Our laboratories keep distilled water, buffers and dilute reagents in tall carboys that don't fit the low shelves and refrigerators where they are used.
We need a low-profile carboy with a spigot, refilled and washed by the staff.

1. Quantity 20,000 a year. Aim for a factory cost of 15 euros complete, before tooling.
2. It holds at least 7.5 litres and weighs no more than 10 kg full.
3. The shelf space is 420 mm wide, 300 mm deep and 135 mm high, and must also hold it with the closure loosened. At the front it may stand out 150 mm beyond the shelf's edge, tap in use included, and hang 50 mm below the shelf's top.
4. It empties by gravity on the shelf and leaves no more than 100 ml. When full, it fills a one-litre bottle through the small tubing within 2 minutes.
5. The outlet takes hose of 15.9 mm bore, and also tubing of 6.4 to 7.9 mm bore.
6. The tap needs no more than 15 N, stays at any setting and doesn't drip when shut.
7. The filling opening has the 63 mm closure thread, pitch 4.23 mm, and is at least 45 mm clear. Air can be let in with the closure still on, also in a stack.
8. One person carries it full in one hand. Allow for a hand 85 mm across.
9. Where there is height, full carboys are stored three high.
10. Contents and rooms are between 4 and 70 °C. It is disinfected with 70% ethanol or dilute bleach, and not autoclaved. The liquid touches no metal.
11. The tap comes off and apart for washing without tools.

---

**What the shelf and the hand allow**

The closure sets the height. A cap on a 63 mm neck stands about 17 mm above the tank, and 21.4 mm when loosened by one turn of 4.23 mm. Under a 135 mm shelf the tank could therefore be 113 mm high. I stop at 100 mm: 13 mm more over roughly 0.1 m² adds over a litre and takes a brimful tank past 10 kg. The plan is 368 x 305 mm.

The loads are small but long-lasting. With 8 litres in it, the carboy weighs about 8.8 kg, or 86 N. I design for 88 N on the carrying hand and, with two on top, 175 N on the lowest. Brimful it is 89 N, and a load taken up with a jerk counts double, so before release the slot's lip must be worked out and tested for 178 N at 70 °C, which may cost wall thickness; two brimful tanks load the lowest as much. The liquid's head is at most 1.6 kPa at the tap, and 3 kPa in a tank that is carried on edge.

**Draining a flat tank**

In a flat tank every millimetre of undrained depth costs almost 0.1 litre. A tap kept wholly above the shelf loses at once: spout and tubing adapter reach 49.5 mm below the outlet's axis, which would leave over 3 litres behind.

So the tap hangs in front of the shelf. The outlet still needs a flat wall around it for a 27 mm weld foot. Without a sump its axis would be at least 13.5 mm up, and about half a litre would stay. I drop the front of the floor into a sump 13 mm deep and put the axis 6 mm above the shelf. The 9.6 mm port then has its sill at 1.2 mm, 1 mm below the inside floor. Only the sump holds liquid back, an estimated 40 ml.

The flat floor begins 52 mm behind the front, and the shelf's edge comes 4 mm behind that. The tap sits in a niche whose back wall is 25 mm behind the front seam. The lever then sweeps to 130 mm in front of the shelf. On the plain front wall it would reach 149 mm and use up the allowance.

**One blown shell, opened from above and below**

HDPE suits the liquids, the cleaners and the cold, and it blow-moulds well. Rotational moulding makes the same shape, but its long cycle works against 15 euros at 20,000 a year. Two injection-moulded halves need two large tools and over a metre of weld to keep tight.

The mould parts into top and bottom halves at a seam 53 mm up. Well, hand slot, sump and niche then all release along the pull, and the side walls draft away from the seam both ways. The wall is 2.2 mm. A box of this size has 0.36 m² of skin, and 0.36 x 2.2 x 0.95 gives 0.75 kg.

These halves can't release the neck's thread, which stands along their pull, nor the outlet's, which lies across it wholly below the seam. Slides would add to the mould's cost, so neck and outlet boss are injection-moulded in HDPE and hot-plate welded on. Each has a foot 3 mm wide. On the boss, 15 N sideways at the lever's end, 99 mm from the weld, gives 1,485 N mm. Pulling the tubing adapter out without holding the tap is worse: an estimated 35 N at 56 mm is 1,960 N mm, and over a section modulus of 1,225 mm³ that is 1.6 MPa in the weld.

**Carrying and stacking**

A handle on top would take height or volume. Instead a slot of 94 x 26 mm goes through the floor of a well, with a 14 mm undercut for the fingertips. The tank hangs from it with the tap upward. Spills in the well run off through the slot.

In a stack the flat floor lies on the raised shoulders below, at a pitch of 100 mm. The front deck is 83 mm high, so the next tank's sump clears it by 4 mm. A bay 24 mm high under each tank, open to the left, takes the cap below, with 2.6 mm to spare when that is loosened one turn. As the bay is open, only friction would keep a stacked tank from sliding to the right, and a full one could fall on somebody. A rib 8 mm high on the right shoulder therefore stands in a recess in the floor above, with 2 mm of room all round.

**A tap that needs no closing force**

A quarter-turn cock is quick, but its plug must be kept pressed in its seat, and plastic creeps under that load. A spring-loaded tap doesn't stay at a setting. I choose a plug that screws down and carries an O-ring into a plain throat. The ring seals by radial squeeze: 1.5 mm cord in a 1.25 mm gap is 17%.

The thread is 22 mm with two starts and a lead of 6 mm. The lever's 178° lift the plug 3.0 mm. A single start of the same 3 mm pitch would lift it 1.5 mm and leave the ring less than 0.1 mm clear of the throat's edge. Fully open, a gap of about 0.78 mm round the tip at 5.2 mm radius gives 25 mm², against 15 mm² in the adapter's bore. The lead angle is about 5°, so the thread locks itself. A second O-ring higher on the plug keeps liquid out of the thread.

Body, plug and lever are PP, which is stiffer than HDPE and springs well in snap catches. It turns brittle below about 0 °C, and the brief stops at 4 °C; that is close, so catches and fingers are to be tried at 4 °C. The lever snaps into the plug and pulls off, after which the plug unscrews past the stops.

**A spigot that comes off by hand**

The boss has a nipple with an O-ring, which seals radially in the spigot's inlet. A lock nut with a 1-1/8 in x 12 thread only retains the joint, so the seal doesn't depend on how hard somebody tightens it. The inlet ends in six barbed fingers, which spring in once to take the nut. On the boss, the nipple's root lies about 0.15 mm inside them and the barbs overlap the nut by 0.7 mm, so they can't slip through. Two keys on the boss enter the slits and stop the spigot from swivelling.

**Closure and hose ends**

The cap seals with a moulded lip, 0.9 mm thick, which a conical seat in the neck bends in by 0.25 mm. A loose gasket would be one more wetted part to buy and lose.

The spout has an 18.6 mm bead for the 15.9 mm hose. For small tubing a tapered adapter wedges in the spout. It has no shoulder, so 2.5 mm of spare travel at 1:10 takes up 0.25 mm of scatter in diameter.

**Making and buying**

All the pieces we make, except the tank, are injection-moulded. Threads inside cap, nut and body come off unscrewing cores, and side slides form the outside threads. Boss and plug are tumbled, so that no flash stands in their O-ring grooves. Bought parts are three FKM O-rings (11.5 x 1.5, 15.5 x 2 and 8 x 1.5 mm) and a 2 x 3 mm brass grooved pin in the body's dry web.

**Order of assembly**

1. Trim the tank, cut its openings and clear the chips.
2. Weld on neck and boss, the boss with its keys upright, and test with air.
3. Roll the inlet O-ring onto the nipple.
4. Press the pin into the body and snap the nut over the fingers.
5. Fit the plug's O-rings, screw it in until it is shut, and snap in the lever.
6. Push in the adapter.
7. Push the spigot on, spout down, and tighten the nut. Screw on the cap.

**Check against the brief**

1. Cost: not costed; material, machine time and bought parts must be added up against the 15 euros before release. The mould without slides, the moulded seal lip and the few bought parts serve it.
2. Capacity: to be tested; I estimate 8.3 litres. Mass: about 9.1 kg brimful by estimate, to be weighed.
3. Space: met. 368 of 420 mm wide, 249 of 300 mm on the shelf, 121.4 of 135 mm high with the cap loosened one turn, 130 of 150 mm out in front, 43.5 of 50 mm below the shelf's top.
4. Residue: an estimated 40 ml, to be tested; it is poured out through the neck. Flow: to be tested. A head of 141 mm gives 1.66 m/s, and through 15.2 mm² at most 1.5 L/min before losses; 0.5 is needed.
5. Hoses: met by size, with the 18.6 mm bead for 15.9 mm bore and a nozzle tapering from 9 to 7.6 mm for 7.9 to 6.4 mm; grip to be tested.
6. Tap: to be tested. An estimated 260 N mm at 33 mm is 8 N.
7. Opening: met, 53.8 mm at its narrowest against 45 mm, which leaves 4.4 mm all round for the weld's bead. Air: one turn of the cap frees its seal, also in a stack; the fingers' room beside it there, about 12 mm, and the flow of air along the thread are to be tested.
8. Carrying: missed. The slot is wide enough at 94 mm, but its lip has still to be worked out for 178 N at 70 °C and then tested, also because the wall stretches most there. A cap left loose would pour the fill over the carrier.
9. Stacking: creep under 178 N at 70 °C is to be tested, and the rib's hold is to be tried on a full stack.
10. Liquids and temperature: no metal is wetted; by the handbooks HDPE, PP and FKM all stand 70% ethanol and dilute bleach at room temperature; warm fills, and the catches and fingers at 4 °C, are to be tested.
11. Washing: no joint needs a tool; the grip on the nut, with as little as 9 mm beside it, is to be tested.

Weak spots, all still open: there is no automatic vent, so the cap must be loosened to dispense and while a warm fill cools, then tightened before carrying. Carried on edge with the cap still loose, it would pour a fill of up to 70 °C over the carrier, so before release the cap needs a membrane vent that passes air but no liquid and lets it stay tight. Its area and its life in ethanol have to be tested, and it is one more part to buy. The model still lacks the vent, and its slot's lip is not yet worked out for 178 N. With adapters fitted, the taps in a stack are 6 mm apart, and 3 mm with the lower one open, so the adapters come off first; that leaves at least 35 mm for a hose, but the upper tanks can't then serve small tubing. The buyer must be asked whether they have to; if so, the adapter needs a nozzle that points sideways.

design.py (build123d, millimetres) builds the pieces and their assembly, and ends with product, the parts list, where each made piece names the folder of its shop programs. Its other words: bodies: what moves as one, the first standing still; joins: how the copies of a body hold; joints: a tree, each at 0 in the pose drawn; after: joints that move first; holds_by: the pair that keeps a setting, or hand, or load; loose: taken away before the rest moves; stops: copies that meet at the end of a range; order: each copy with the way it comes from, and how far; show: about six seconds of the product at work; comes_out: pulls right out; edge: stands at a table's edge; carries: the load of its use; yearly: how many are made in a year; spec: the ratings, loads, sizes and flows of such a product; fills: oil, gas, sand, potting or vacuum in a vessel, not drawn.

FILE: design.py
"""Low-profile 8 L carboy with a screw-down lever spigot."""

from functools import cache
from math import radians, tan

from build123d import *
from build123d.topology import topo_explore_connected_faces


# Tank: origin on the shelf, under the middle of the front seam
WIDTH, DEPTH, CORNER, EDGE = 368, 305, 15, 7.5
WALL = 2.2
CHIN, SEAM, DECK, TOP = 13, 53, 83, 100
FLOOR_Y, BILGE, BILGE_SLOPE = 52, 16, 35  # where the flat floor begins; the bevel along its right edge
SIDES = [(-17, 3, 9, 2, CORNER), (SEAM - 0.7, 0.4, 0.4, 0.1, CORNER), (SEAM, 0, 0, 0, CORNER), (103, 4, 7, 12, 46)]  # z; insets at the sides, front, rear; rear corners
RAMP_Y, RAMP_RUN = 84, 13
CHANNEL_X = -9
FRONT_CHANNEL = [(-20, 77.5, 112), (90, 79, 146)]  # y, z and width of the floor
REAR_CHANNEL = [(135, 96.5, 146), (325, 86.5, 98)]
WELL_W, WELL_Y, WELL_DRAFT = (211, 187), (81, 147), 3
WELL_Z, WELL_SLOPE = 66, 3  # its floor drains into the slot
SLOT_W, SLOT_Y, SLOT_R, SLOT_DRAFT = 94, (91, 117), 7, 2  # hand slot
PINCH, HOOK = 46, 14  # its waist, level with the centre of mass; the undercut for the fingertips
STEP_X, STEP_Z = -144, 42
STEP_TILT, STEP_Y = 10, (15, 125)  # it runs out into the side between these
BAY_W, BAY_Z, BAY_GAP = (108, 86), 24, 4  # room for the loosened cap of the tank below in a stack, and for a finger each side of it
STACK_RIB, STACK_RIB_H, STACK_GAP = (130, 205, 16, 70), 8, 2  # x, y, width and length of its crest; its height; its room all round in the recess of the tank above
SUMP_W, SUMP_Z = (192, 100), -13
NICHE_W, NICHE_Z = (62, 46), 35
DIMPLE, DIMPLES = 1.2, [(-162, 58, DECK, 42), (95, 276, TOP, 14), (-94, 259, TOP, 4)]  # depth; x, y, z and ball radius
SCAR_X, SCAR_H, LINE_Y, LINE_Z = (-28, 64), 0.4, 94, 19  # ridges: the pinch-off on the front seam, a tool line on the right side
NECK_X, NECK_Y = -132, 174
OUTLET_D, FOOT_W, FOOT_H = 21, 3, 1.5  # the boss's bore; the weld feet of neck and boss

# Neck and cap
NECK_D, NECK_PITCH, NECK_BORE, NECK_H = 63, 4.23, 54, 14  # 63 mm closure
NECK_LEAD_IN, NECK_SEAT, SEAT_ANGLE = 1.5, (3.5, 6.5), 20  # the seat is a cone between these depths
CAP_D, CAP_TOP, CAP_SKIRT, CAP_RIBS, RIB = 71, 2.8, 13.2, 120, 0.5
CAP_RING_R = 26.5
LIP_L, LIP_WALL, LIP_PRESS = 5.5, 0.9, 0.25  # seal ring, and how far the seat bends it in
CAP_GAP = 0.4  # the ceiling's height over the rim: spare travel for scatter and creep

# Spigot: origin where the axes of barrel and inlet meet
TAP_X, TAP_Y, TAP_Z = 23, -31, 6
BARREL_R, BARREL_H, RING_R = 13.5, 32.2, 14.3
SPOUT_R, SPOUT_Z, BEAD_R, BEAD_H = 7.8, -17.5, 9.3, 2.6  # for 5/8 in hose
WEB_X, WEB_WALL, WEB_W, LUG_W, WEB_TOP, WEB_SLOPE = 16.8, 2.2, 6, 9, 35.8, 34
STOP_H = 3.6
SHUT_X, SHUT_Y, SHUT_H = (-16, -7), 11.4, 9  # the stop behind the shut lever
PIN_D, PIN_L, PIN_HEAD, PIN_Y, PIN_Z = 2, 3, 3.6, 6.8, 4  # ISO 8746
STEM_D, STEM_PITCH, STEM_STARTS, STEM_Z = 22, 3, 2, 16
SEAL_R, SEAL_Z, GROOVE_R, STEM_RING = 9.45, 7.5, 7.85, (15.5, 2)
THROAT_R, THROAT_Z, SEAT_Z, SEAT_GROOVE_R, SEAT_RING = 5.35, -6.5, -7.5, 4.1, (8, 1.5)
PORT_D = 9.6  # its sill lies 1 below the tank's inside floor
SOCKET_R, SOCKET_L, SOCKET_TAPER, TAKE_UP, WEDGE = 6.35, 8.5, 0.05, 2.5, 0.02
INLET_R, INLET_END, BARB, BARB_L = 9.2, 43, 0.85, 3.5
FINGERS, FINGER_L, FINGER_BORE, SLIT_W = 6, 12.5, 15, 2.2
NIPPLE_R, NIPPLE_L, NIPPLE_GROOVE_R, INLET_RING = 6.95, 18.5, 5.9, (11.5, 1.5)
HUB_TOP, DISC_D, DISC_H = 41.5, 18, 3
HUB_BORE, CATCH_Z, CATCH_W, CATCH_L, CATCH, CATCH_RAMP = 7.5, 15, 5, 2.6, 0.6, 55
LEVER_L, LEVER_W, LEVER_WALL, LEVER_Z, LEVER_SHUT, LEVER_SWING = 43, 10, 2.2, 33.2, -15, 178
NUT_R, NUT_FACE_R, NUT_RIM, NUT_LIP = 19.5, 17.2, 4, 2.5
NUT_L, NUT_SKIRT_R, NUT_RIBS, NUT_RIB_L = 14, 16.8, 18, 7
BOSS_D, BOSS_PITCH, BOSS_L = 28.6, 2.117, 9  # 1-1/8 in x 12 thread
FLANGE_R, FLANGE_H = 20.5, 2.5
COLLAR_H, NOZZLE_R, NOZZLE_L = 10, (4.5, 3.8), 22  # for 1/4 to 5/16 in hose
NOZZLE_BORE, COLLAR_BORE = 4.4, 8

NICHE_Y = TAP_Y + INLET_END + BOSS_L + FLANGE_H + FOOT_H
GLAND_Y = INLET_END - FINGER_L - 3
NUT_Y = INLET_END - BARB_L - NUT_LIP
NUT_GRIP = NUT_L - NUT_LIP - BARB_L
COLLAR_R = SOCKET_R + WEDGE + TAKE_UP * SOCKET_TAPER
SHANK_L = SOCKET_L - TAKE_UP
CAP_Z = TOP + NECK_H + CAP_GAP
LEAD = STEM_PITCH * STEM_STARTS
SHELF = COLLAR_H + NOZZLE_L - SPOUT_Z - TAP_Z  # the tank's floor lies so far above the nozzle's tip


def creases(part, x=(-999, 999), y=(-999, 999), z=(-999, 999)):
    """The sharp edges whose middles lie within these limits."""

    def sharp(edge):
        spot = edge @ 0.5
        if not all(lo < v < hi for v, (lo, hi) in zip(spot, (x, y, z))):
            return False
        normals = [Face(f).normal_at(spot) for f in topo_explore_connected_faces(edge, part)]
        return len(normals) == 2 and normals[0].dot(normals[1]) < 0.995

    return part.edges().filter_by(sharp)


def rounded(corners, radii):
    with BuildSketch(mode=Mode.PRIVATE) as outline:
        Polygon(*corners, align=None)
        for corner, radius in zip(corners, radii):
            if radius:
                fillet(outline.vertices().sort_by_distance((*corner, 0))[0], radius)
    return outline.sketch


def trapezium(widths, ys):
    return [(-widths[0] / 2, ys[0]), (widths[0] / 2, ys[0]), (widths[1] / 2, ys[1]), (-widths[1] / 2, ys[1])]


def punch(plane, corners, radii, height, draft, grow):
    """A solid that widens by its draft from an outline with round corners, grown all over by grow."""
    with BuildPart() as solid:
        with BuildSketch(plane.offset(-grow)):
            add(rounded(corners, radii))
            if grow:
                offset(amount=grow * tan(radians(45 - draft / 2)))
        extrude(amount=height, taper=-draft)
    return solid.part


def channel(ends, height, grow):
    """A flared cutter whose flanks rise 1 in 2."""
    with BuildPart() as solid:
        for y, z, width in ends:
            with BuildSketch(Plane.XZ.offset(-y)), Locations((CHANNEL_X, z - grow)):
                Polygon(*trapezium((width + grow / 2, width + grow / 2 + 4 * height), (0, height)), align=None)
        loft(ruled=True)
    return solid.part


def hand_slot(grow):
    """A cutter that widens both ways from its waist. Under the waist it runs forward and leaves a lip to hook the fingers round."""
    (front, rear), lean, side = SLOT_Y, tan(radians(SLOT_DRAFT)), SLOT_W / 2
    up, down = DECK - PINCH, PINCH + 5
    with BuildPart() as slot:
        with BuildSketch(Plane.YZ), Locations((0, PINCH)):
            add(rounded([(front - up * lean, up), (front, -4), (front - HOOK, -8), (front - HOOK - down * lean, -down),
                         (rear + down * lean, -down), (rear, 0), (rear + up * lean, up)], [0, 5.5, SLOT_R + 2, 0, 0, 30, 0]))
            offset(amount=grow, kind=Kind.INTERSECTION)
        extrude(amount=SLOT_W, both=True)
        with BuildSketch(Plane.XZ), Locations((0, PINCH)):
            flank = [(side + grow + abs(z) * lean, z) for z in (-down, 0, up)]
            add(rounded(flank + [(-x, z) for x, z in flank[::-1]], [0, 30 - grow, 0] * 2))
        extrude(amount=-DEPTH, mode=Mode.INTERSECT)
        fillet(creases(slot.part, z=(PINCH - down + 1, DECK - 1)), SLOT_R + grow)
    return slot.part


def turned(corners, axis=Axis.Z):
    """A solid of revolution about Z or Y, from corners (radius, height) or (radius, height, fillet)."""
    with BuildPart() as ring:
        with BuildSketch(Plane.XZ if axis == Axis.Z else Plane.XY):
            add(rounded([c[:2] for c in corners], [sum(c[2:]) for c in corners]))
        revolve(axis=axis)
    return ring.part


@cache
def tank_form(t):
    """The tank as a solid, t under its skin."""
    out, fore, rear, foot = WIDTH / 2 + 20, FRONT_CHANNEL[0][0], REAR_CHANNEL[1][0], RAMP_Y + t / 2
    with BuildPart() as form:
        # Floor and front deck, with its channel
        with BuildSketch(Plane.YZ) as side:
            Polygon((fore, CHIN * (1 - fore / FLOOR_Y) + t), (FLOOR_Y, t), (rear, t), (rear, DECK - t), (fore, DECK - t), align=None)
            fillet(side.vertices().filter_by_position(Axis.X, 0, DEPTH), 30)
        extrude(amount=out, both=True)
        split(bisect_by=Plane((WIDTH / 2 - BILGE, 0, 0)).rotated((0, -BILGE_SLOPE, 0)).offset(t))
        fillet(creases(form.part, (0, out - 1), (fore + 1, rear - 1), (-1, CHIN + 8)), 16 - t)
        add(channel(FRONT_CHANNEL, 7, t), mode=Mode.SUBTRACT)
        fillet(creases(form.part, (-100, 100), (0, 50), (SEAM, TOP)), 14)
        # Shoulders, and the bar that lies lower between them
        with BuildSketch(Plane.YZ) as side:
            Polygon((foot, SEAM), (rear, SEAM), (rear, TOP - t), (foot + RAMP_RUN, TOP - t), (foot, DECK - t), align=None)
            fillet(side.vertices().group_by(Axis.Y)[-1].sort_by(Axis.X)[0], 13 - t)
        extrude(amount=out, both=True)
        add(channel(REAR_CHANNEL, 14, t), mode=Mode.SUBTRACT)
        fillet(creases(form.part, (-100, 100), (WELL_Y[1], DEPTH), (SEAM, TOP + 1)), 14)
        # Well
        well = punch(Plane.XY.offset(WELL_Z - 5), trapezium(WELL_W, WELL_Y), [12, 12, 16, 16], 50, WELL_DRAFT, t)
        add(well.split(Plane((0, WELL_Y[0], WELL_Z)).rotated((WELL_SLOPE, 0, 0)).offset(-t)), mode=Mode.SUBTRACT)
        fillet(creases(form.part, y=(foot - 0.1, foot + 0.1), z=(DECK - t - 0.1, DECK - t + 0.1)).filter_by(Axis.X), 4 + t)
        fillet(creases(form.part, (-120, 120), (0, DEPTH), (WELL_Z - 8, DECK - 10)), 4 + t)
        fillet(creases(form.part, (-120, 120), (0, DEPTH), (WELL_Z, TOP + 1)), 6 - t)
        # Hand slot through the well's floor; the full tank hangs, tap up, from its lip
        add(hand_slot(t), mode=Mode.SUBTRACT)
        fillet(creases(form.part, (-SLOT_W, SLOT_W), (FLOOR_Y, WELL_Y[1])), 4.5 - t)
        # Stepped-in front left corner
        step = [(-WIDTH, -DEPTH), (STEP_X, -DEPTH), (STEP_X, STEP_Y[0]), (10 - out, STEP_Y[1]), (-WIDTH, STEP_Y[1])]
        ceiling = Plane((0, 0, STEP_Z)).rotated((180 - STEP_TILT, 0, 0))
        add(punch(ceiling, [(x, -y) for x, y in step], [5, 5, 40, 5, 5], 48, 14, t), mode=Mode.SUBTRACT)
        fillet(creases(form.part, (1 - out, 0), (fore + 1, DEPTH), (CHIN + 6, SEAM)), 3 + t)
        fillet(creases(form.part, (1 - out, 0), (fore + 1, DEPTH), (-1, CHIN + 6)), 12 - t)
        # Sump
        add(punch(Plane((TAP_X, 0, SUMP_Z)), trapezium(SUMP_W, (fore, FLOOR_Y - 8)), [14] * 4, 38, 30, -t))
        fillet(creases(form.part, (-100, 130), (fore + 1, 100), (SUMP_Z - 1, SUMP_Z + 5)), 12 - t)
        fillet(creases(form.part, (-100, 130), (fore + 1, 100), (-1, CHIN + 10)), 5 + t)
        # Side walls, drafted both ways from the seam
        for z, inset, front, back, radius in SIDES:
            with BuildSketch(Plane.XY.offset(z)):
                add(rounded(trapezium([WIDTH - 2 * (inset + t)] * 2, (front + t, DEPTH - back - t)), [CORNER - t] * 2 + [radius - t] * 2))
        loft(ruled=True, mode=Mode.INTERSECT)
        fillet(creases(form.part, z=(SEAM + 1, TOP + 1)), EDGE - t)
        fillet(creases(form.part, z=(SUMP_Z - 1, SEAM - 1)), EDGE - t)
        # Cap bay, open to the left
        ceiling = Plane((NECK_X, NECK_Y, BAY_Z), (0, 1, 0), (0, 0, -1))
        add(punch(ceiling, trapezium(BAY_W, (-out - NECK_X, CAP_D / 2 + BAY_GAP)), [5, 5, 38, 38], BAY_Z + 5, 6, t), mode=Mode.SUBTRACT)
        fillet(creases(form.part, (5 - WIDTH / 2, 0), z=(BAY_Z - 1, BAY_Z + 5)), 3 + t)
        fillet(creases(form.part, (-out, 0), (WELL_Y[0], DEPTH - 30), (-1, BAY_Z + 5)), 5 - t)
        # Niche for the spigot
        back_wall, around = Plane((TAP_X, NICHE_Y, 0), (1, 0, 0), (0, -1, 0)), (TAP_X - 50, TAP_X + 50)
        add(punch(back_wall, trapezium(NICHE_W, (2 * SUMP_Z, NICHE_Z)), [8] * 4, 30, 25, t), mode=Mode.SUBTRACT)
        fillet(creases(form.part, around, (NICHE_Y - 1, NICHE_Y + 5), (SUMP_Z + 5, SEAM - 1)), 3 + t)
        fillet(creases(form.part, around, (-1, NICHE_Y + 5), (SUMP_Z - 1, SEAM - 1)), 5 - t)
        # Rib on the right shoulder, and the recess in the floor that drops over the rib below in a stack
        x, y, width, length = STACK_RIB
        crest, near = trapezium((width, width), (-length / 2, length / 2)), ((x - 25, x + 25), (y - 50, y + 50))
        add(punch(Plane((x, y, TOP + STACK_RIB_H), (1, 0, 0), (0, 0, -1)), crest, [6] * 4, STACK_RIB_H + 5, 20, -t))
        fillet(creases(form.part, *near, (TOP + 3, TOP + STACK_RIB_H + 1)), 4 - t)
        fillet(creases(form.part, *near, (TOP - 5, TOP + 1)), 2 + t)
        ceiling = Plane((x, y, STACK_RIB_H), (1, 0, 0), (0, 0, -1))
        add(punch(ceiling, crest, [6] * 4, STACK_RIB_H + STACK_GAP + 5, 20, STACK_GAP + t), mode=Mode.SUBTRACT)
        fillet(creases(form.part, *near, (STACK_RIB_H, STACK_RIB_H + 8)), 3 + t)
        fillet(creases(form.part, *near, (-1, STACK_RIB_H - 1)), 4 - t)
        # Dimples
        for x, y, z, ball in DIMPLES:
            with Locations(Location((x, y, z + ball - DIMPLE), (90, 0, 0))):
                Sphere(ball + t, mode=Mode.SUBTRACT)
        # Ridges, on the skin only
        if not t:
            with BuildSketch(Plane.YZ.offset(SCAR_X[0])):
                Polygon((-SCAR_H, SEAM), (1, SEAM - 2), (1, SEAM + 2), align=None)
            extrude(amount=SCAR_X[1] - SCAR_X[0])
            with BuildSketch(Plane.XZ.offset(-LINE_Y)), Locations((WIDTH / 2, 0)):
                Polygon((-2, SEAM - 1), (-3, LINE_Z - 2), (-1.2, LINE_Z), (-0.05, SEAM - 1), align=None)
            extrude(amount=1.2)
    return form.part


def make_tank():
    with BuildPart() as tank:
        add(tank_form(0))
        add(tank_form(WALL), mode=Mode.SUBTRACT)
        with Locations((NECK_X, NECK_Y, TOP)):
            Hole(NECK_BORE / 2, 2 * WALL)
        with Locations(Plane((TAP_X, NICHE_Y, TAP_Z), z_dir=(0, -1, 0))):
            Hole(OUTLET_D / 2, 2 * WALL)
    return tank.part


def seat_radius(depth):
    return NECK_BORE / 2 + (NECK_SEAT[1] - depth) * tan(radians(SEAT_ANGLE))


def make_neck():
    """Origin on the tank's top. The halves of the blow mould can't release a thread that stands along their pull, so it is welded on."""
    bore, crest, mouth = NECK_BORE / 2, NECK_D / 2, seat_radius(NECK_SEAT[0])
    with BuildPart() as neck:
        add(turned([(mouth + 0.6, NECK_H), (crest - 1, NECK_H), (crest, NECK_H - NECK_LEAD_IN), (crest, FOOT_H), (bore + FOOT_W, FOOT_H, 0.5),
                    (bore + FOOT_W - 0.1, 0), (bore - 0.1, 0), (bore, NECK_H - NECK_SEAT[1]), (mouth, NECK_H - NECK_SEAT[0])]))
    return neck.part


def make_cap():
    """Origin at the middle of its ceiling."""
    r, neck, band, lip = CAP_D / 2, NECK_D / 2, 2 - CAP_SKIRT, seat_radius(LIP_L - CAP_GAP) + LIP_PRESS
    with BuildPart() as cap:
        add(turned([(0, 0), (neck, 0, 1), (neck, -CAP_SKIRT), (r + 0.2, -CAP_SKIRT), (r + 0.1, band), (r - RIB, band),
                    (r - RIB - 0.2, CAP_TOP, 1), (CAP_RING_R, CAP_TOP), (CAP_RING_R - 1, CAP_TOP - 0.3), (2, CAP_TOP - 0.3), (1.2, CAP_TOP - 0.7), (0, CAP_TOP - 0.7)]))
        # Seal ring: a thin lip, which the neck's seat bends in before anything else lands
        add(turned([(lip + 1, 1), (lip + 1, 0), (lip + 0.06, 0, 0.5), (lip, -LIP_L), (lip - 0.3, -LIP_L - 0.3),
                    (lip - LIP_WALL, -LIP_L - 0.3), (lip - LIP_WALL - 0.06, 0, 0.5), (lip - 2, 0), (lip - 2, 1)]))
        # Grip ribs
        with BuildSketch(Plane.XY.offset(band)):
            Polygon(*[Vector(r - k % 2 * RIB / 2, 0).rotate(Axis.Z, 180 * k / CAP_RIBS) for k in range(2 * CAP_RIBS)], align=None)
            Circle(neck + 1, mode=Mode.SUBTRACT)
        extrude(amount=CAP_TOP - 1.2 - band, taper=0.8)
    return cap.part


def groove(radius, middle, ring):
    """The two corners at the floor of an O-ring's groove."""
    return [(radius, middle + way * 0.66 * ring[1], 0.3) for way in (-1, 1)]


def blade(width, ys, reach):
    """An upright blade through the inlet's axis that narrows a little to a round end: two of its slits, or the keys that enter them."""
    with BuildPart() as solid:
        with BuildSketch():
            add(rounded(trapezium((width - (ys[1] - ys[0]) / 50, width), ys), [0.8, 0.8, 0, 0]))
        extrude(amount=reach + 1, both=True)
        add(turned([(0, ys[0]), (reach, ys[0]), (reach, ys[1]), (0, ys[1])], Axis.Y), mode=Mode.INTERSECT)
    return solid.part


def boss_bore():
    """The passage through nipple and boss."""
    back = BOSS_L + FLANGE_H + FOOT_H
    return turned([(0, -NIPPLE_L), (PORT_D / 2, -NIPPLE_L), (PORT_D / 2 + 0.2, 2.8, 1.5), (OUTLET_D / 2 - 0.15, 2.8, 1.5), (OUTLET_D / 2, back), (0, back)], Axis.Y)


def make_boss():
    """Origin at the middle of the face that the inlet is clamped on."""
    root, step, crest, foot, back = FINGER_BORE / 2 - 0.05, 0.5 - FINGER_L, BOSS_D / 2, OUTLET_D / 2 + FOOT_W, BOSS_L + FLANGE_H
    front, rear = groove(NIPPLE_GROOVE_R, GLAND_Y - INLET_END, INLET_RING)
    with BuildPart() as boss:
        # The O-ring lies in a groove of the nipple, which keeps it when the spigot is off; the inlet's core could not release one
        # The nipple's root backs the inlet's fingers, so that they can't slip through the nut
        add(turned([(0, -NIPPLE_L), (NIPPLE_R - 0.6, -NIPPLE_L), (NIPPLE_R, 1 - NIPPLE_L), (NIPPLE_R, front[1]), front, rear, (NIPPLE_R, rear[1]),
                    (NIPPLE_R, step - 1.5), (root - 0.05, step), (root, 0, 0.4), (crest - 0.8, 0.07), (crest, 0.8), (crest, BOSS_L, 0.7),
                    (FLANGE_R - 0.1, BOSS_L + 0.2, 1), (FLANGE_R, back), (foot + 0.1, back, 0.5), (foot, back + FOOT_H), (0, back + FOOT_H)], Axis.Y))
        # Two keys, which keep the spigot upright
        add(blade(SLIT_W - 0.3, (step + 0.5, 1), INLET_R - 0.2))
        add(boss_bore(), mode=Mode.SUBTRACT)
    return boss.part


def body_bore():
    """The barrel's inside, from the thread down through the funnel and the throat to the adapter's socket."""
    socket_top = SPOUT_Z + SOCKET_L
    return turned([(0, BARREL_H), (STEM_D / 2, BARREL_H), (STEM_D / 2, STEM_Z), (SEAL_R + 0.1, STEM_Z - 3), (SEAL_R - 0.1, 0.5),
                   (THROAT_R + 3, THROAT_Z + 3, 3), (THROAT_R, THROAT_Z, 1.2), (THROAT_R, socket_top), (SOCKET_R - SOCKET_L * SOCKET_TAPER, socket_top),
                   (SOCKET_R, SPOUT_Z), (0, SPOUT_Z)])


def inlet_bore():
    """The inlet's passage and the bore that the O-ring seals in; the ring passes free between the fingers and enters by a cone."""
    tip, slits, seal, fingers = INLET_END - NIPPLE_L - 0.3, INLET_END - FINGER_L, NIPPLE_R + 0.15, FINGER_BORE / 2
    return turned([(0, 0), (PORT_D / 2 - 0.05, 0), (PORT_D / 2 + 0.15, tip - 0.5), (seal - 0.05, tip, 0.5), (seal, slits - 1.5),
                   (fingers, slits - 0.2), (fingers + 0.1, INLET_END - 1), (fingers + 0.5, INLET_END), (0, INLET_END)], Axis.Y)


def inlet_slits():
    return [Rot(0, 360 * k / FINGERS, 0) * blade(SLIT_W, (INLET_END - FINGER_L, INLET_END), INLET_R + BARB + 0.5) for k in range(FINGERS // 2)]


def lever_room():
    """What hub and open lever take above the barrel; it gives the web its stop face."""
    with BuildPart() as room:
        with BuildSketch(Plane.XY.offset(BARREL_H)):
            Circle(STEM_D / 2 + 0.5)
        with BuildSketch(Plane.XY.offset(BARREL_H + 0.8)):
            Rectangle(2 * BARREL_R, LEVER_W, rotation=180 + LEVER_SHUT + LEVER_SWING, align=(Align.MIN, Align.CENTER))
        extrude(amount=15, taper=-0.6)
    return room.part


def make_body():
    barb, inner, tube = INLET_END - BARB_L, WEB_X - WEB_WALL, PORT_D / 2 + 2.2
    with BuildPart() as body:
        # Barrel, cone and beaded spout
        with BuildSketch(Plane.XZ) as half:
            with BuildLine():
                neck, r = SPOUT_Z + BEAD_H, BEAD_H / 2
                Polyline((BARREL_R - 0.7, -1.4), (RING_R, -0.6), (RING_R, 0.6), (BARREL_R, 1.4), (BARREL_R, BARREL_H), (0, BARREL_H), (0, SPOUT_Z), (BEAD_R - r, SPOUT_Z))
                ThreePointArc((BEAD_R - r, SPOUT_Z), (BEAD_R, SPOUT_Z + r), (BEAD_R - r, neck))
                Line((BEAD_R - r, neck), (SPOUT_R, neck))
                RadiusArc((SPOUT_R, neck), (BARREL_R - 0.7, -1.4), 21)
            make_face()
            fillet(half.vertices().group_by(Axis.Y)[-1].sort_by(Axis.X)[-1], 0.7)
        revolve(axis=Axis.Z)
        # Inlet; its end is slit into barbed fingers, which spring through the nut's lip and keep it
        add(turned([(0, 0), (tube, 0), (tube, GLAND_Y - 10), (INLET_R, GLAND_Y - 4), (INLET_R, barb), (INLET_R + BARB, barb),
                    (INLET_R + BARB, barb + 1.2), (INLET_R - 0.2, INLET_END), (0, INLET_END)], Axis.Y))
        add(inlet_slits(), mode=Mode.SUBTRACT)
        # Stop for the shut lever
        with BuildSketch(Plane.XY.offset(LEVER_Z + 3)):
            Polygon((SHUT_X[0], 0), (SHUT_X[1], 0), (SHUT_X[1], SHUT_Y + 0.1), (SHUT_X[0], SHUT_Y), align=None)
            Rectangle(2 * LEVER_L, LEVER_W, rotation=LEVER_SHUT, mode=Mode.SUBTRACT)
        extrude(amount=-SHUT_H)
        # Web with two lugs; its sloping top stops the open lever
        with BuildSketch(Plane.YZ.offset(inner)):
            Polygon((0, -0.6), (LUG_W, 0), (LUG_W, 7.5), (WEB_W, 9.5), (WEB_W, 24), (LUG_W, 26), (LUG_W, WEB_TOP), (0, WEB_TOP), align=None)
        extrude(amount=WEB_WALL)
        with BuildSketch(Plane.XZ), Locations((SEAL_R, -0.6)):
            Rectangle(inner - SEAL_R, BARREL_H + 0.6, align=Align.MIN)
        extrude(amount=-WEB_WALL)
        with BuildSketch(Plane.XZ):
            tip = WEB_TOP + (WEB_X - SEAL_R) * tan(radians(WEB_SLOPE))
            Polygon((WEB_X, WEB_TOP), (SEAL_R, tip), (SEAL_R, tip - STOP_H), (WEB_X, WEB_TOP - STOP_H), align=None)
        extrude(amount=-LUG_W)
        with Locations(Plane((WEB_X, PIN_Y, PIN_Z), z_dir=(1, 0, 0))):
            Hole(PIN_D / 2 - 0.05, WEB_WALL)
        add([lever_room(), body_bore(), inlet_bore()], mode=Mode.SUBTRACT)
    return body.part


def plug_bore():
    """The cored inside of the plug."""
    return turned([(0, SEAT_Z), (2.2, SEAT_Z, 1), (2.3, SEAT_Z + 2), (3, SEAT_Z + 4), (3.2, SEAL_Z - 6), (5.6, SEAL_Z - 3), (5.8, SEAL_Z + 2), (HUB_BORE - 0.3, SEAL_Z + 4),
                   (HUB_BORE, HUB_TOP), (0, HUB_TOP)])


def make_plug():
    """Origin as for the spigot. The seat O-ring on its tip slides into the throat, and seals there over the lever's last 50 degrees."""
    hub, land, nose, tip = STEM_D / 2, SEAL_R - 0.25, THROAT_R - 0.5, SEAT_Z - 2.4
    seat, stem = groove(SEAT_GROOVE_R, SEAT_Z, SEAT_RING), groove(GROOVE_R, SEAL_Z, STEM_RING)
    with BuildPart() as plug:
        # Tip, stem, O-ring grooves and thread
        add(turned([(0, tip), (nose - 1.6, tip), (nose, tip + 0.95), (nose, seat[0][1]), *seat, (THROAT_R - 0.2, seat[1][1]), (THROAT_R + 0.2, SEAL_Z - 6.5, 2),
                    (land, SEAL_Z - 2.5), (land, stem[0][1]), *stem, (land, stem[1][1]), (land, STEM_Z - 0.7), (hub, STEM_Z + 1), (hub, LEVER_Z),
                    (hub - 0.15, HUB_TOP, 0.7), (0, HUB_TOP)]))
        add(plug_bore(), mode=Mode.SUBTRACT)
        # Notches by which the lever drives it: two, so that either start of the thread is right
        with BuildSketch(Plane.YZ):
            Polygon(*trapezium((LEVER_W + 0.25, LEVER_W + 0.45), (LEVER_Z, HUB_TOP)), align=None)
        extrude(amount=STEM_D, both=True, mode=Mode.SUBTRACT)
        # Windows for the lever's catches, on the dry side of the O-ring
        with Locations((0, 0, CATCH_Z)):
            Box(CATCH_W + 0.6, STEM_D, CATCH_L + 0.4, align=(Align.CENTER, Align.CENTER, Align.MAX), mode=Mode.SUBTRACT)
    return plug.part


def make_lever():
    """Snaps into the plug once that is screwed in, and pulls off for cleaning. Origin as for the spigot."""
    top, disc, shank, leg, end = HUB_TOP + DISC_H, DISC_D / 2, HUB_BORE - 0.15, HUB_BORE - 0.3, CATCH_Z - CATCH_L
    core, crest = leg - LEVER_WALL, CATCH_Z - CATCH / tan(radians(CATCH_RAMP))
    with BuildPart() as lever:
        # Two catches, ramped both ways
        add(turned([(leg, LEVER_Z), (leg, CATCH_Z), (leg + CATCH, crest), (leg + CATCH, crest - 0.5), (leg - 0.3, end),
                    (core + 0.2, end), (core, LEVER_Z)]))
        with BuildSketch(Plane.XY.offset(end)):
            Rectangle(CATCH_W - 0.1, STEM_D)
        extrude(amount=LEVER_Z - end, taper=-0.7, mode=Mode.INTERSECT)
        # Arm, with a gusset beside the barrel
        with BuildSketch(Plane.XY.offset(LEVER_Z)), Locations((-LEVER_L, 0)):
            RectangleRounded(LEVER_L, LEVER_W, 1.2, align=(Align.MIN, Align.CENTER))
        extrude(amount=top - 0.3 - LEVER_Z, taper=0.7)
        fillet(lever.edges().group_by(Axis.Z)[-1], 0.7)
        with BuildSketch(Plane.XZ):
            root = -BARREL_R - 0.5
            Polygon((root, LEVER_Z), (root - 4.5, LEVER_Z), (root - 0.9, LEVER_Z - 2.8), (root - 0.1, LEVER_Z - 2.8), align=None)
        extrude(amount=LEVER_W / 2, both=True)
        # Tail, which fills the plug's second notch
        with BuildSketch(Plane.XY.offset(LEVER_Z)):
            Rectangle(STEM_D, LEVER_W, align=(Align.MIN, Align.CENTER))
            Circle(STEM_D / 2, mode=Mode.INTERSECT)
        extrude(amount=HUB_TOP - LEVER_Z, taper=0.7)
        fillet(lever.edges().filter_by_position(Axis.Z, HUB_TOP - 0.01, HUB_TOP + 0.01).sort_by(Axis.X)[-1], 0.7)
        # Disc and shank
        add(turned([(0, top), (disc - 0.1, top, 0.6), (disc, HUB_TOP), (shank, HUB_TOP), (shank - 0.1, LEVER_Z), (0, LEVER_Z)]))
        # Cored from below
        add(turned([(0, top - LEVER_WALL), (core - 0.15, top - LEVER_WALL, 0.8), (core, LEVER_Z), (0, LEVER_Z)]), mode=Mode.SUBTRACT)
        with BuildSketch(Plane.XY.offset(top - 0.3 - LEVER_WALL)), Locations((LEVER_WALL - LEVER_L, 0)):
            RectangleRounded(LEVER_L - LEVER_WALL - shank, LEVER_W - 2 * LEVER_WALL, 1, align=(Align.MIN, Align.CENTER))
        with BuildSketch(Plane.XY.offset(HUB_TOP - LEVER_WALL)):
            RectangleRounded(disc - 0.5, LEVER_W - 2 * LEVER_WALL, 1, align=(Align.MIN, Align.CENTER))
        extrude(amount=-13, taper=-0.7, mode=Mode.SUBTRACT)
    return lever.part


def make_nut():
    """Origin at the middle of its face. Its lip bears on the barbs of the inlet's fingers."""
    hole, bore = INLET_R + 0.15, BOSS_D / 2
    with BuildPart() as nut:
        add(turned([(hole + 0.5, 0), (NUT_FACE_R, 0, 0.8), (NUT_FACE_R + 0.1, 1.6), (NUT_R - 0.05, 1.6, 0.8), (NUT_R, NUT_RIM), (NUT_SKIRT_R + 0.2, NUT_RIM, 0.7),
                    (NUT_SKIRT_R, NUT_L), (bore, NUT_L), (bore, NUT_LIP, 0.7), (hole, NUT_LIP), (hole, 1)], Axis.Y))
        # Grip ribs behind the rim and flush with it
        with BuildSketch(Plane.XZ.offset(-NUT_RIM)), PolarLocations(NUT_R - 0.05, NUT_RIBS):
            RectangleRounded(4, 2, 0.7, align=(Align.MAX, Align.CENTER))
        extrude(amount=-NUT_RIB_L, taper=0.7)
    return nut.part


def make_adapter():
    """Origin at the spout's end. The collar runs on as a 1:10 taper with no shoulder, so that it wedges at any size within tolerance."""
    tip, bore, top = -COLLAR_H - NOZZLE_L, NOZZLE_BORE / 2, COLLAR_R - SOCKET_L * SOCKET_TAPER
    with BuildPart() as adapter:
        add(turned([(bore, tip), (bore + 0.6, tip), (NOZZLE_R[1], tip + 2, 6), (NOZZLE_R[0], -COLLAR_H, 0.6), (COLLAR_R - 0.1, -COLLAR_H, 0.4),
                    (COLLAR_R, -TAKE_UP), (top + 0.8 * SOCKET_TAPER, SHANK_L - 0.8), (top - 0.4, SHANK_L),
                    (COLLAR_BORE / 2 + 0.7, SHANK_L), (COLLAR_BORE / 2, SHANK_L - 1), (COLLAR_BORE / 2 - 0.2, 3.5 - COLLAR_H, 2), (bore + 0.2, 1.5 - COLLAR_H, 2)]))
    return adapter.part


def make_pin():
    """Origin under the head. Its three raised grooves, which bite into the web, are left plain."""
    with BuildPart() as pin:
        with BuildSketch(Plane.XZ):
            with BuildLine():
                Polyline((0, 1.3), (0, -PIN_L), (PIN_D / 2 - 0.3, -PIN_L), (PIN_D / 2, 0.5 - PIN_L), (PIN_D / 2, 0), (PIN_HEAD / 2, 0))
                RadiusArc((0, 1.3), (PIN_HEAD / 2, 0), 1.9)
            make_face()
        revolve(axis=Axis.Z)
    return pin.part


def make_o_ring(bore, cord):
    with BuildPart() as ring:
        Torus((bore + cord) / 2, cord / 2)
    return ring.part


def thread(male, d, pitch, start, end, **more):
    return [{"male": male, "d": d, "pitch": pitch, "from": start, "to": end, **more}]


# The threads of neck and plug are round and 0.34 x pitch deep, so the stem O-ring (19.7) clears the barrel's crests (20); listed without their form
THREADS = {
    "Fill neck": thread(True, NECK_D, NECK_PITCH, [0, 0, NECK_H], [0, 0, FOOT_H]),
    "Cap": thread(False, NECK_D, NECK_PITCH, [0, 0, -CAP_SKIRT], [0, 0, 0]),
    "Outlet boss": thread(True, BOSS_D, BOSS_PITCH, [0, 0, 0], [0, BOSS_L, 0]),
    "Lock nut": thread(False, BOSS_D, BOSS_PITCH, [0, NUT_L, 0], [0, NUT_LIP, 0]),
    "Spigot body": thread(False, STEM_D, STEM_PITCH, [0, 0, BARREL_H], [0, 0, STEM_Z], starts=STEM_STARTS),
    "Plug": thread(True, STEM_D, STEM_PITCH, [0, 0, STEM_Z + 1], [0, 0, LEVER_Z], starts=STEM_STARTS),
}

if __name__ == "__main__":
    shelf = Pos(0, 0, SHELF)
    tap = shelf * Pos(TAP_X, TAP_Y, TAP_Z)
    shut = tap * Rot(0, 0, LEVER_SHUT)
    assembly = Compound(children=[
        shelf * make_tank(),  # Tank-1
        shelf * Pos(NECK_X, NECK_Y, TOP) * make_neck(),  # Fill neck-1
        shelf * Pos(NECK_X, NECK_Y, CAP_Z) * make_cap(),  # Cap-1
        tap * Pos(0, INLET_END, 0) * make_boss(),  # Outlet boss-1
        tap * make_body(),  # Spigot body-1
        tap * Pos(0, NUT_Y, 0) * make_nut(),  # Lock nut-1
        tap * Pos(0, GLAND_Y, 0) * Rot(90, 0, 0) * make_o_ring(*INLET_RING),  # Inlet O-ring-1
        shut * make_plug(),  # Plug-1
        shut * make_lever(),  # Lever-1
        tap * Pos(0, 0, SEAL_Z) * make_o_ring(*STEM_RING),  # Stem O-ring-1
        tap * Pos(0, 0, SEAT_Z) * make_o_ring(*SEAT_RING),  # Seat O-ring-1
        tap * Pos(0, 0, SPOUT_Z) * make_adapter(),  # Tubing adapter-1
        tap * Pos(WEB_X, PIN_Y, PIN_Z) * Rot(0, 90, 0) * make_pin(),  # Pin-1
    ])

CREAM, BLUE, WHITE = "#f3e5cb plastic", "#1247a8 plastic", "#f6f6f4 plastic"
on_tank = lambda x, y, z: [x, y, SHELF + z]
on_tap = lambda x, y, z: on_tank(TAP_X + x, TAP_Y + y, TAP_Z + z)
tap_at, neck_at = on_tap(0, 0, 0), on_tank(NECK_X, NECK_Y, CAP_Z)
cap_at = on_tank(NECK_X, NECK_Y - CAP_D / 2, CAP_Z - 5)
hook_at = on_tank(0, SLOT_Y[0] - 0.3, PINCH + 4)
lever_at = on_tap(*Vector(10 - LEVER_L, -LEVER_W / 2, LEVER_Z + 7).rotate(Axis.Z, LEVER_SHUT))
barrel_at = on_tap(-BARREL_R, 0, 10)
nut_at = on_tap(-NUT_R, NUT_Y + NUT_RIM + 1, 0)
collar_at = on_tap(COLLAR_R, 0, SPOUT_Z - COLLAR_H / 2)
nozzle_at = [TAP_X, TAP_Y, 1]
tap_by = [["Stem O-ring-1", "Spigot body-1"], ["Seat O-ring-1", "Spigot body-1"]]
nut_by = [["Lock nut-1", "Spigot body-1"], ["Lock nut-1", "Outlet boss-1"]]
inlet_by = [["Inlet O-ring-1", "Spigot body-1"]]
cap_by = [["Cap-1", "Fill neck-1"]]
cap_off = round(360 * (CAP_SKIRT - CAP_GAP - NECK_LEAD_IN) / NECK_PITCH)
nut_off = round(360 * NUT_GRIP / BOSS_PITCH)


def act(name, joint, start, end, grip, at, by, curve, hold="Tank-1"):
    return {"act": name, "joint": joint, "from": start, "to": end, "grip": grip, "at": at, "hold": hold, "by": by, "curve": curve, "source": "worked"}


product = {
    "name": "Low-profile carboy with spigot, 8 L",
    "yearly": 20000,
    "pieces": {
        "Tank": {"folder": "tank", "material": "HDPE", "finish": CREAM},
        "Fill neck": {"folder": "neck", "material": "HDPE", "finish": CREAM, "threads": THREADS["Fill neck"]},
        "Cap": {"folder": "cap", "material": "PP", "finish": WHITE, "threads": THREADS["Cap"]},
        "Outlet boss": {"folder": "boss", "material": "HDPE", "finish": CREAM, "threads": THREADS["Outlet boss"]},
        "Spigot body": {"folder": "body", "material": "PP", "finish": BLUE, "threads": THREADS["Spigot body"]},
        "Lock nut": {"folder": "nut", "material": "PP", "finish": WHITE, "threads": THREADS["Lock nut"]},
        "Plug": {"folder": "plug", "material": "PP", "finish": BLUE, "threads": THREADS["Plug"]},
        "Lever": {"folder": "lever", "material": "PP", "finish": BLUE},
        "Tubing adapter": {"folder": "adapter", "material": "PP", "finish": WHITE},
        "Pin": {"bought": "ISO 8746 round-head grooved pin 2 x 3", "material": "brass", "finish": "brass", "grams": 0.15},
        "Inlet O-ring": {"bought": "ORING 11.5x1.5", "material": "rubber FKM"},
        "Stem O-ring": {"bought": "ORING 15.5x2", "material": "rubber FKM"},
        "Seat O-ring": {"bought": "ORING 8x1.5", "material": "rubber FKM"},
    },
    "bodies": {
        "tank": ["Tank-1", "Fill neck-1", "Outlet boss-1", "Inlet O-ring-1"],
        "cap": ["Cap-1"],
        "nut": ["Lock nut-1"],
        "spigot": ["Spigot body-1", "Pin-1"],
        "plug": ["Plug-1", "Lever-1", "Stem O-ring-1", "Seat O-ring-1"],
        "adapter": ["Tubing adapter-1"],
    },
    # Hot-plate butt welds, drawn as welded: the 0.8 that melts off each foot and its bead are left out
    # The nut is also snapped on the inlet, where it turns, so that it can't stand as a join
    "joins": [["Fill neck-1", "Tank-1", "weld"], ["Outlet boss-1", "Tank-1", "weld"], ["Pin-1", "Spigot body-1", "press"], ["Lever-1", "Plug-1", "snap"]],
    "joints": [
        {"name": "cap", "type": "screw", "on": "tank", "moves": "cap", "at": neck_at, "axis": [0, 0, 1], "pitch": NECK_PITCH,
         "range": [0, cap_off], "comes_out": True, "holds_by": ["Cap-1", "Fill neck-1"]},
        # Once off its thread, the nut stays on the spigot and leaves with it; the spigot's range ends where its barbs pick the nut up
        {"name": "nut", "type": "screw", "on": "tank", "moves": "nut", "at": tap_at, "axis": [0, -1, 0], "pitch": BOSS_PITCH,
         "range": [0, nut_off], "comes_out": True, "holds_by": ["Lock nut-1", "Spigot body-1"]},
        {"name": "spigot", "type": "slide", "on": "tank", "moves": "spigot", "at": tap_at, "axis": [0, -1, 0],
         "range": [0, NUT_GRIP], "after": {"nut": nut_off}, "comes_out": True, "holds_by": ["Inlet O-ring-1", "Spigot body-1"]},
        # With the lever pulled off its catches, the plug turns past this range and comes out for cleaning
        {"name": "lever", "type": "screw", "on": "spigot", "moves": "plug", "at": tap_at, "axis": [0, 0, 1], "pitch": LEAD,
         "range": [0, LEVER_SWING], "holds_by": ["Stem O-ring-1", "Spigot body-1"]},
        {"name": "adapter", "type": "slide", "on": "spigot", "moves": "adapter", "at": tap_at, "axis": [0, 0, -1],
         "range": [0, SHANK_L], "loose": True, "holds_by": ["Tubing adapter-1", "Spigot body-1"]},
    ],
    "stops": [
        {"joint": "lever", "at": 0, "between": ["Lever-1", "Spigot body-1"]},
        {"joint": "lever", "at": LEVER_SWING, "between": ["Lever-1", "Spigot body-1"]},
        {"joint": "cap", "at": 0, "between": ["Cap-1", "Fill neck-1"]},
        {"joint": "nut", "at": 0, "between": ["Lock nut-1", "Spigot body-1"]},
        {"joint": "spigot", "at": 0, "between": ["Spigot body-1", "Outlet boss-1"]},
    ],
    # Plug, nut and cap are screwed along these straight moves
    "order": [
        {"put": ["Tank-1"]},
        {"put": ["Fill neck-1"], "from": [0, 0, 1], "travel": 10},
        {"put": ["Outlet boss-1"], "from": [0, -1, 0], "travel": 40},
        {"put": ["Inlet O-ring-1"], "from": [0, -1, 0], "travel": 15},
        {"group": "spigot", "steps": [
            {"put": ["Spigot body-1"]},
            {"put": ["Pin-1"], "from": [1, 0, 0], "travel": 10},
            {"put": ["Lock nut-1"], "from": [0, 1, 0], "travel": 20},
            {"group": "plug", "steps": [
                {"put": ["Plug-1"]},
                {"put": ["Stem O-ring-1"], "from": [0, 0, -1], "travel": 25},
                {"put": ["Seat O-ring-1"], "from": [0, 0, -1], "travel": 10},
            ]},
            {"put": ["@plug"], "from": [0, 0, 1], "travel": 55},
            {"put": ["Lever-1"], "from": [0, 0, 1], "travel": 30},
            {"put": ["Tubing adapter-1"], "from": [0, 0, -1], "travel": 15},
        ]},
        {"put": ["@spigot"], "from": [0, -1, 0], "travel": 40},
        {"put": ["Cap-1"], "from": [0, 0, 1], "travel": 25},
    ],
    "show": [
        {"move": {"cap": 360}, "seconds": 1},
        {"move": {"lever": LEVER_SWING}, "seconds": 2},
        {"move": {"lever": 0}, "seconds": 2},
        {"move": {"cap": 0}, "seconds": 1},
    ],
    "edge": [0, -1, -4 - FLOOR_Y],  # sump and tap hang in front of the shelf
    "fills": [{"in": "Tank-1", "of": "water", "litres": 8}],
    "carries": [{"on": ["Tank-1"], "newtons": 175}],  # two full tanks stacked on it
    "spec": {
        "size": [WIDTH, None, None],
        "wetted": ["Tank-1", "Fill neck-1", "Cap-1", "Outlet boss-1", "Spigot body-1", "Plug-1", "Tubing adapter-1", "Inlet O-ring-1", "Stem O-ring-1", "Seat O-ring-1"],
        "meets": ["water", "ethanol", "bleach"],
        "range_c": [0, 80],  # PP is brittle below, HDPE creeps above. It is not heated; a warm fill cools with the cap loosened
        "loads": [
            {"in": "Tank-1", "bar": 0.03},
            {"on": "Tank-1", "newtons": 88, "way": [0, -1, 0], "at": hook_at},  # carried full in one hand
            {"joint": "lever", "newtons": 15},
        ],
        "flows": [{"of": "water", "bar": 0.016, "in": on_tank(TAP_X, NICHE_Y, TAP_Z), "out": nozzle_at, "open": {"lever": LEVER_SWING}, "shut": {"lever": 0}, "bore": 4}],
        "acts": [
            act("screw cap open", "cap", 0, cap_off, "Cap-1", cap_at, cap_by, [[0, 1500], [30, 700], [60, 20], [cap_off, 10]]),
            act("screw cap close", "cap", cap_off, 0, "Cap-1", cap_at, cap_by, [[cap_off, 10], [60, 20], [30, 1400], [0, 3000]]),
            {"act": "lift", "mate": "shelf", "grip": "Tank-1", "at": hook_at, "by": ["weight"], "curve": [[0, 0], [2, 86], [100, 86]], "source": "worked"},
            {"act": "hose on barb", "mate": "hose of 7.9 bore", "grip": "Tubing adapter-1", "at": nozzle_at, "hold": "Spigot body-1",
             "by": ["hose stretched on the taper"], "curve": [[0, 0], [5, 4], [20, 25]], "source": "worked"},
            act("loosen cap to vent", "cap", 0, 360, "Cap-1", cap_at, cap_by, [[0, 1500], [30, 700], [60, 20], [360, 20]]),
            act("tap open", "lever", 0, LEVER_SWING, "Lever-1", lever_at, tap_by, [[0, 260], [8, 180], [45, 170], [80, 120], [LEVER_SWING, 120]]),
            act("tap shut", "lever", LEVER_SWING, 0, "Lever-1", lever_at, tap_by, [[LEVER_SWING, 150], [150, 120], [80, 120], [55, 190], [30, 175], [0, 175]]),
            act("pull adapter", "adapter", 0, SHANK_L, "Tubing adapter-1", collar_at, [["Tubing adapter-1", "Spigot body-1"]],
                [[0, 35], [WEDGE / SOCKET_TAPER, 1], [SHANK_L, 0]], hold="Spigot body-1"),
            act("undo lock nut", "nut", 0, nut_off, "Lock nut-1", nut_at, nut_by, [[0, 700], [30, 20], [nut_off, 10]]),
            act("pull spigot off", "spigot", 0, NUT_GRIP, "Spigot body-1", barrel_at, inlet_by, [[0, 7], [0.5, 5], [1.5, 5], [3, 0], [NUT_GRIP, 0]]),
            act("push spigot on", "spigot", NUT_GRIP, 0, "Spigot body-1", barrel_at, inlet_by, [[NUT_GRIP, 0], [3, 1], [1.8, 9], [1, 5], [0, 5]]),
            act("tighten lock nut", "nut", nut_off, 0, "Lock nut-1", nut_at, nut_by, [[nut_off, 10], [30, 20], [0, 1000]], hold="Spigot body-1"),
        ],
    },
}
